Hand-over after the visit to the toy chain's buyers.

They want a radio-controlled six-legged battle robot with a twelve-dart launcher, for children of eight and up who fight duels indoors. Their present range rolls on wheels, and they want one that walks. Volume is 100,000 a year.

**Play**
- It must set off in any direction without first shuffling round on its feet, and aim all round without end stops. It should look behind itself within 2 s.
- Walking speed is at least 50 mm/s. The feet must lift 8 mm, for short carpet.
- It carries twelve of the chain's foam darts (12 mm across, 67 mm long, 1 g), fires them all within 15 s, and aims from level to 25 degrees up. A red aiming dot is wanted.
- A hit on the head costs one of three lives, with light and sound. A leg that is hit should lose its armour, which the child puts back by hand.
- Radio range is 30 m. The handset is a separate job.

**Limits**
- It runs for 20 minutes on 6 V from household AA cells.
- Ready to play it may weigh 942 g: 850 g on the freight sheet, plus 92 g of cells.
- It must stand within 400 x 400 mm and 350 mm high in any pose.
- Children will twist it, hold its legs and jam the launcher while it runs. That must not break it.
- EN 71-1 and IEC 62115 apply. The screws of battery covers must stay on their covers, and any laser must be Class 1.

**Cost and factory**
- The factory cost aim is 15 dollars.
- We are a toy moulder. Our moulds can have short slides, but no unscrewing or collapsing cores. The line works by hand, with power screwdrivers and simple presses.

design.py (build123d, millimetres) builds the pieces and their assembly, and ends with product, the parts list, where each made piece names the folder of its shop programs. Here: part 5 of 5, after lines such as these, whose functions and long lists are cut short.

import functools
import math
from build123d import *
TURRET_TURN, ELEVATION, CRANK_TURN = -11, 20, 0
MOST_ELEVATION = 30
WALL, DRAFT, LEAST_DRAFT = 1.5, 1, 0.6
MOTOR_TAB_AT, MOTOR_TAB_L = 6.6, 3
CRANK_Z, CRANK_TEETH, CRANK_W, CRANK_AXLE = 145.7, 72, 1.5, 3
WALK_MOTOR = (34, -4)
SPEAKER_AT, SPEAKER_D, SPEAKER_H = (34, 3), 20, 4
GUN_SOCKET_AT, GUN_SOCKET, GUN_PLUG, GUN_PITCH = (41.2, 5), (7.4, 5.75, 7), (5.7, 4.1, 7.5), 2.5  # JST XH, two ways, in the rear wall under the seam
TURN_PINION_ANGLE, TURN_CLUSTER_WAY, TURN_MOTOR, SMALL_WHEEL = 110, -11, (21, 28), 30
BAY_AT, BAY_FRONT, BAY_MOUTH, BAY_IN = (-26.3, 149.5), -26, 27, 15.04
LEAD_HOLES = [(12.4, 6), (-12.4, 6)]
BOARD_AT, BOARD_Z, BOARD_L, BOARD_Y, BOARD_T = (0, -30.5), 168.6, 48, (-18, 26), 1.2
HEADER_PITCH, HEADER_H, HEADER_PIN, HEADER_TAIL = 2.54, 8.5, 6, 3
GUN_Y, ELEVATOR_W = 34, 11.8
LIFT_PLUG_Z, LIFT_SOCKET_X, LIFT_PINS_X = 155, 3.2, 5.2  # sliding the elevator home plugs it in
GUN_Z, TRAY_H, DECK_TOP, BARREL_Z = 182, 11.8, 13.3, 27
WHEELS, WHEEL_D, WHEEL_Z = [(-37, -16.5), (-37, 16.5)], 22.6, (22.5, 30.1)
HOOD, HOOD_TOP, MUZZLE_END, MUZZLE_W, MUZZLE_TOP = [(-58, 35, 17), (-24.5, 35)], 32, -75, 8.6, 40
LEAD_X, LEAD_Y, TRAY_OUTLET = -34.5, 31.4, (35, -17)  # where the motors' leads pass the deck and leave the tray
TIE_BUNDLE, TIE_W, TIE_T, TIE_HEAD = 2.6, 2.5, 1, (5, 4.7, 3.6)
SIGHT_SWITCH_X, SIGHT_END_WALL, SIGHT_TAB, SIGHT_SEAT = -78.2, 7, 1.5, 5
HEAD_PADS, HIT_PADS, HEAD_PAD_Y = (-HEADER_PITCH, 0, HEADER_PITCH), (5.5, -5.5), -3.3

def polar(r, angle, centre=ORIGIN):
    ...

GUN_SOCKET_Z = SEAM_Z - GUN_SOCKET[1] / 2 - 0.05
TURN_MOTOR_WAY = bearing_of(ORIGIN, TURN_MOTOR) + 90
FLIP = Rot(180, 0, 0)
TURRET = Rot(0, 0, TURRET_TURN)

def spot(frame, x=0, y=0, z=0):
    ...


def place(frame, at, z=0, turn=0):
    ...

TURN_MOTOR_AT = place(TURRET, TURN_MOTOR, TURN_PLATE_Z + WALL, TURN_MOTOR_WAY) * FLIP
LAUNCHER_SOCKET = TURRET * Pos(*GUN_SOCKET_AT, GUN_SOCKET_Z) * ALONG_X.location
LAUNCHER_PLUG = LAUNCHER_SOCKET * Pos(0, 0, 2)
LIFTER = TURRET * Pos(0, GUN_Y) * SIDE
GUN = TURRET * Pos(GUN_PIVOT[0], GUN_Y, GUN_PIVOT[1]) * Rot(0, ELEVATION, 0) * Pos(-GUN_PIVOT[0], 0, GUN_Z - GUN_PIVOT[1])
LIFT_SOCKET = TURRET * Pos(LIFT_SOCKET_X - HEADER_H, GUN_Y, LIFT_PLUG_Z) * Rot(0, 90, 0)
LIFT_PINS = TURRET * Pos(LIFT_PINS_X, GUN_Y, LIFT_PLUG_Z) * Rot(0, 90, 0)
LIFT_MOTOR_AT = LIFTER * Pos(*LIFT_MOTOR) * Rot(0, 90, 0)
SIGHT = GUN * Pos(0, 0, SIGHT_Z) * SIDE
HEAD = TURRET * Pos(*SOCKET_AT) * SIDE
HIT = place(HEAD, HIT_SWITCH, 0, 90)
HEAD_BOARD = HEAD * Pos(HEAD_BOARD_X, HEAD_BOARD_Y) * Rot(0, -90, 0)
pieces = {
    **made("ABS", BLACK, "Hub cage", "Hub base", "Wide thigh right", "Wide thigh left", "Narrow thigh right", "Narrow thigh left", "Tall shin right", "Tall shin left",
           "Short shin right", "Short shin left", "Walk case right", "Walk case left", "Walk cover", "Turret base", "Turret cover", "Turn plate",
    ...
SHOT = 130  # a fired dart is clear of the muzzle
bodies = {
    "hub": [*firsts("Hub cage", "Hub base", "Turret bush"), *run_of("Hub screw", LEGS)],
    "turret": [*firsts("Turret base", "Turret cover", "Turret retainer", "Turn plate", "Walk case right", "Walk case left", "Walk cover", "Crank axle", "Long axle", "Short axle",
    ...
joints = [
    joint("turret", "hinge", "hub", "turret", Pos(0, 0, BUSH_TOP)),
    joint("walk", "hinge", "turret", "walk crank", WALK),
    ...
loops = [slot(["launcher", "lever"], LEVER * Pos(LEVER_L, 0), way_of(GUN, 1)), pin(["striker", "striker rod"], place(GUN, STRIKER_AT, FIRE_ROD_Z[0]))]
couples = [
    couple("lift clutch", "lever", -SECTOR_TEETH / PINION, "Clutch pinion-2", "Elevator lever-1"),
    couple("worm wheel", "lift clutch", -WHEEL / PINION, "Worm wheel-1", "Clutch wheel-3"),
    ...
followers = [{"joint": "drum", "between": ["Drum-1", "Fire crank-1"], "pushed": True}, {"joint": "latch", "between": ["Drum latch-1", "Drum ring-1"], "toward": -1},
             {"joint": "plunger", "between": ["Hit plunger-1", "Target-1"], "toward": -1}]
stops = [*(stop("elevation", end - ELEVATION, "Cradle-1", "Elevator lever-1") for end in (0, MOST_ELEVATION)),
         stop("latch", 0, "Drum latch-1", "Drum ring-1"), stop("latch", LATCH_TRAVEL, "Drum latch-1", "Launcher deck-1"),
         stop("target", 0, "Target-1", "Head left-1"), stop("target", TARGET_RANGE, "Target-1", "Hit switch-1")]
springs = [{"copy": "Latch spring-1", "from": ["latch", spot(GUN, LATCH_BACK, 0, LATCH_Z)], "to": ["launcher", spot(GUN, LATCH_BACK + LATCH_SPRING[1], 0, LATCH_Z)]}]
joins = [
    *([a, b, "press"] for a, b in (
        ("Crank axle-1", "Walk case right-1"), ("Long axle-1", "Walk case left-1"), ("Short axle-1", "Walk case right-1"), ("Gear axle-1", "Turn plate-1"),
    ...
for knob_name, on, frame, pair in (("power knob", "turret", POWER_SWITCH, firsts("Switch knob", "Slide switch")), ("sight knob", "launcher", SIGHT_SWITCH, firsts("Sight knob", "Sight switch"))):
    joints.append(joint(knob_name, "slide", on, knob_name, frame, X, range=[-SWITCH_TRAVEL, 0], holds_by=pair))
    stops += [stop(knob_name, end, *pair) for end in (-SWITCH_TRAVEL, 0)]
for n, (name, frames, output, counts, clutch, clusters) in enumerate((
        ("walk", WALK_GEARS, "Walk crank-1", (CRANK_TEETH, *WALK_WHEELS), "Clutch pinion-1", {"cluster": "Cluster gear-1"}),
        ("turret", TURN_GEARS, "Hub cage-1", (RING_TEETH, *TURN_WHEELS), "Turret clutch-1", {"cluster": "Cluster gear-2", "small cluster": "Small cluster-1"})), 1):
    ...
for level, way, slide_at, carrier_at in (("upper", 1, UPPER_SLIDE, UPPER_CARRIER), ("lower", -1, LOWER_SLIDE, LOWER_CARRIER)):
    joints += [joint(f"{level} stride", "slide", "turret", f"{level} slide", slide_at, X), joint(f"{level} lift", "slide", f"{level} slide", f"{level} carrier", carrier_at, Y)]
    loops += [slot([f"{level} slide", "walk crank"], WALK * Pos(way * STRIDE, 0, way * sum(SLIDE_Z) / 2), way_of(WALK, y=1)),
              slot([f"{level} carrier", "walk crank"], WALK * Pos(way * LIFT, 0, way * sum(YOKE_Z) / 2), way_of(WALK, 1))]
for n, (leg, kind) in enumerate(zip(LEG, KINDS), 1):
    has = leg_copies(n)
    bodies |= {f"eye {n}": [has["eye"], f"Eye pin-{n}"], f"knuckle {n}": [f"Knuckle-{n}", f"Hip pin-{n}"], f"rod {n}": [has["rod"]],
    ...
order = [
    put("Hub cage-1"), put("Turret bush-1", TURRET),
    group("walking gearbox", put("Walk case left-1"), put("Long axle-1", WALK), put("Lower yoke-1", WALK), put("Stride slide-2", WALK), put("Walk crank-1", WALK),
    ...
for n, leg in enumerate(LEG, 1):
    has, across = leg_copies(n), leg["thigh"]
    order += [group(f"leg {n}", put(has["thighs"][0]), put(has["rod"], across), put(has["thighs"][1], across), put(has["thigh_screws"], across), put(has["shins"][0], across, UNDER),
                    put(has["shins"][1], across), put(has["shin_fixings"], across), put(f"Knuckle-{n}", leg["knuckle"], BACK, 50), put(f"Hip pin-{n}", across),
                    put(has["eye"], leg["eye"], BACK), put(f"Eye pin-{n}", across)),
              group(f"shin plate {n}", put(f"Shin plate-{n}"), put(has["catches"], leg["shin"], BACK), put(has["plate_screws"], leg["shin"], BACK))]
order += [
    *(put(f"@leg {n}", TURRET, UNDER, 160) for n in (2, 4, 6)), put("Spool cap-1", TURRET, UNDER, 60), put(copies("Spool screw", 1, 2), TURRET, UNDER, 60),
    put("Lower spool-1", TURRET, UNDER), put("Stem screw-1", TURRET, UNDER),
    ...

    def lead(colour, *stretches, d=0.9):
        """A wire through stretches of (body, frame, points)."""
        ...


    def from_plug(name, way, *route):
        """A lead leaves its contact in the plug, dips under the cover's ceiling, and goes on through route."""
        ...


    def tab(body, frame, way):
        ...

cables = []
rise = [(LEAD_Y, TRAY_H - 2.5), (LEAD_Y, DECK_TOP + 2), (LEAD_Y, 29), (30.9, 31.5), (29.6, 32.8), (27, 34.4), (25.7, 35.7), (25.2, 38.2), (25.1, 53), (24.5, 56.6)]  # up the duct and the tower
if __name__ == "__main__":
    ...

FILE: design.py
    for k, (colour, way) in enumerate((("red", 1), ("black", -1))):
        apart, hole_y, hole_z = 0.55 * way, BAY_AT[0] + LEAD_HOLES[k][0], BAY_AT[1] + LEAD_HOLES[k][1]
        cables += [
            lead(colour, from_plug("cells", way, (-20.9 + 1.2 * way, 2.4 + apart / 2, 168.3), (-24.6, 2.2 + apart, 168), (-28 - apart, -1.5, 168.6), (-28.3 - apart, -9.5, 168),
                                   (-29.3, hole_y + 1.2, 162.5), (-28.6, hole_y, hole_z + 1.6), (BAY_FRONT, hole_y, hole_z), (-23.9, hole_y - 0.8 * way, hole_z - 0.6)), d=1.2),
            lead(colour, from_plug("walk", way, (-13.3 + way, 2.2 + apart / 2, 168), (-18, 2.2 + apart, 166.7), (-26, 1.5 + apart, 166.7), (-31.5 - apart, -4, 166.9),
                                   (-32 - apart, -10.5, 166.5), (-30 - apart, -19.8, 159), (-30, -21 + apart, 151.5 + 6.6 * (way - 1)), (-33, -20.2, CRANK_Z + WALK_MOTOR[1] + way * MOTOR_TAB_AT))),
            lead(colour, from_plug("turret", way, (3.3 + apart, 5, 168.4), (10 - apart, 19 + apart, 168.6), (*polar(way * MOTOR_TAB_AT * 1.5, TURN_MOTOR_WAY + way * 25, TURN_MOTOR), 167)),
                 tab("turret", TURN_MOTOR_AT, way)),
            lead(colour, from_plug("speaker", way, (15.3 + apart, 5.5, 168), (13 + apart, 11.2, 165), (10.5 + apart, 11.5, 150), (15, 11.5, 143 + apart), (19.5 - apart, 11.5, 150),
                                   (20 - apart, 12, 162), (21.3 - apart, 10.8 + apart, 165.9), (24, 7 + 2 * way, 166.8), (SPEAKER_AT[0] - 6.4, 3 + 2 * way, 167.4))),
            lead(colour, from_plug("elevator", way, (-3.8 + apart, 5, 168), (4.5 + apart, 19, 166), (8 + apart, 28.5, 163), (10, GUN_Y - 2.2, LIFT_PLUG_Z + 3 + 2 * way)),
                 ("turret", LIFT_PINS, [(-way * HEADER_PITCH / 2, -0.4, HEADER_PITCH + HEADER_TAIL - 0.6)])),
            lead(colour, from_plug("launcher", way, (9.3 + apart, 6, 168), (13, 14.5, 167 + apart), (27, 14.3, 160 + apart), (32.8, 10.5, 151 + apart), (34.6, GUN_SOCKET_AT[1] + 1.4 * way, GUN_SOCKET_Z + 1)),
                 ("turret", LAUNCHER_SOCKET, [(way * GUN_PITCH / 2, 0, -HEADER_TAIL)])),
            lead(colour, ("turret", LIFT_SOCKET, [(-way * HEADER_PITCH / 2, 0, -HEADER_TAIL)]),
                 ("turret", LIFTER, [(-9.4, LIFT_PLUG_Z + 1 + way, 4 * way), (-9.6, 161, 8.6 * way), (-12.5, 167.3, 9.3 * way), (-18, 169.1, 9.3 * way), (-36, 169.3, 9.3 * way), (-60, 169.3, 9.3 * way), (-81, 169, 9.3 * way),
                                     (-85.5, 166, 8.6 * way)]), tab("turret", LIFT_MOTOR_AT, -way)),
        ]
        for (x, y), hand in zip(WHEELS, (-1, 1)):  # the launch motors are wired against each other
            u, v, (out_x, out_y) = 0.55 * hand, apart, TRAY_OUTLET
            over = [(33, -18.3 - v, 7.6), (27, -21 - v, 7.6)] if hand < 0 else [(39, -11, 7.4 + v), (40, 6, 6 + v), (33, 16, 5 + v)]
            cables.append(lead(
                colour, ("turret", LAUNCHER_PLUG, [(way * GUN_PITCH / 2, u, GUN_PLUG[2]), (way + 0.3, 2 + u, GUN_PLUG[2] + 4 - u)]),
                ("turret", TURRET, [(55 - u, 9 + v, 160), (50.5 - u, 12 + v, 172 - u), (42, 15 + v, 176.5 - u)]),
                ("launcher", GUN, [(out_x + u, out_y + v, -1), (out_x + u, out_y + v, WALL + TIE_W + 0.3), *over, (17, hand * 24, 5 + v), (-5, hand * 26.5, 4 + v), (-26, hand * 26.8, 4.5 + v),
                                   *((LEAD_X + v, hand * across, z) for across, z in rise), (x - 3 * way * hand, hand * 22.1, 57.7)]),
                tab("launcher", place(GUN, (x, y), HOOD_TOP) * FLIP, -way * hand)))
    for pad_x, route, terminal_x in zip(HIT_PADS, ([(-10, 207, 4), (-22, 198, 2), (-30.5, 192.5, 1)], [(-10, 207, -4), (-19, 196, -2), (-22, 183, -1), (-28, 180.2, 0)]), (5.08, 0)):
        cables.append(lead("white", ("turret", HEAD_BOARD, [(pad_x, HEAD_PAD_Y, BOARD_T)]), ("turret", HEAD, route), ("turret", HIT, [(terminal_x, -5, 0)])))
    for colour, pad_x in zip(("red", "yellow", "black"), HEAD_PADS):
        cables.append(lead(colour, ("turret", HEAD, [(pad_x, BOARD_Z + BOARD_T + HEADER_H + HEADER_PITCH + 3, 0), (pad_x / 2 + 1, 196, pad_x / 2), (0, 206, pad_x)]),
                           ("turret", HEAD_BOARD, [(pad_x, HEAD_PAD_Y, 0)])))
    cables += [lead("red", ("launcher", SIGHT, [(-55.8, 2.8, 0.8), (-57.2, 5.3, 2.6), (-61, 5.65, 2.7), (-68, 5.65, 2.7), (-73.6, 5.65, 2.7), (-75.6, 4.3, 2.2), (SIGHT_SWITCH_X + 2, 4.1, 0.7)]), d=0.6),
               lead("black", ("launcher", SIGHT, [(SIGHT_SWITCH_X, 4.4, 0.7), (SIGHT_SWITCH_X - 1, 3.9, 2), (SIGHT_SWITCH_X - 2, 1.8, 2.8)]), d=0.6)]

    product = {
        "name": "RC spider battle robot", "yearly": 100000, "pieces": pieces, "bodies": bodies, "joins": joins, "joints": joints, "stops": stops, "loops": loops, "couples": couples,
        "followers": followers, "springs": springs, "cables": cables, "order": order, "balances": True,
        # the peaks of walk, turret, elevation and fire are those at which their clutches slip; the right launch motor also drives the fire crank
        "drives": [{"joint": name, "by": [f"Motor-{n}", f"Motor shaft-{n}"], "rated": rated, "peak": peak, "speed": speed} for name, n, rated, peak, speed in (
            ("walk", 1, 0.09, 0.28, 390), ("turret", 2, 0.3, 0.5, 104), ("elevation", 3, 0.49, 0.75, 24), ("left wheel", 4, 0.0008, 0.0035, 57000), ("fire", 5, 0.09, 0.19, 390))],
        "tools": [{"on": "Wheel hood-1", "at": spot(GUN, MUZZLE_END, 0, BARREL_Z), "payload_kg": 0.012}],
        "show": [
            {"move": {"walk": 720, "turret": 0}, "seconds": 2.2, "steady": True},
            {"move": {"walk": 720, "turret": 70, "elevation": -ELEVATION}, "seconds": 1.4},
            {"move": {"walk": 720, "turret": 40, "elevation": MOST_ELEVATION - ELEVATION}, "seconds": 1.4},
            {"move": {"walk": 720, "turret": 40, "fire": 45, "left wheel": 90, "shot": 10}, "seconds": 0.2, "steady": True},
            {"move": {"walk": 720, "turret": 40, "fire": 135, "left wheel": 270, "shot": SHOT}, "seconds": 0.4, "steady": True},
            {"move": {"walk": 720, "turret": 40, "fire": 360, "left wheel": 720}, "seconds": 0.7, "steady": True},
            {"move": {"walk": 1080, "turret": 0, "elevation": 0}, "seconds": 1.2},
        ],
        "spec": {"size": [360, None, None], "grams": 942, "volts": 6, "run_hours": 0.33},
    }
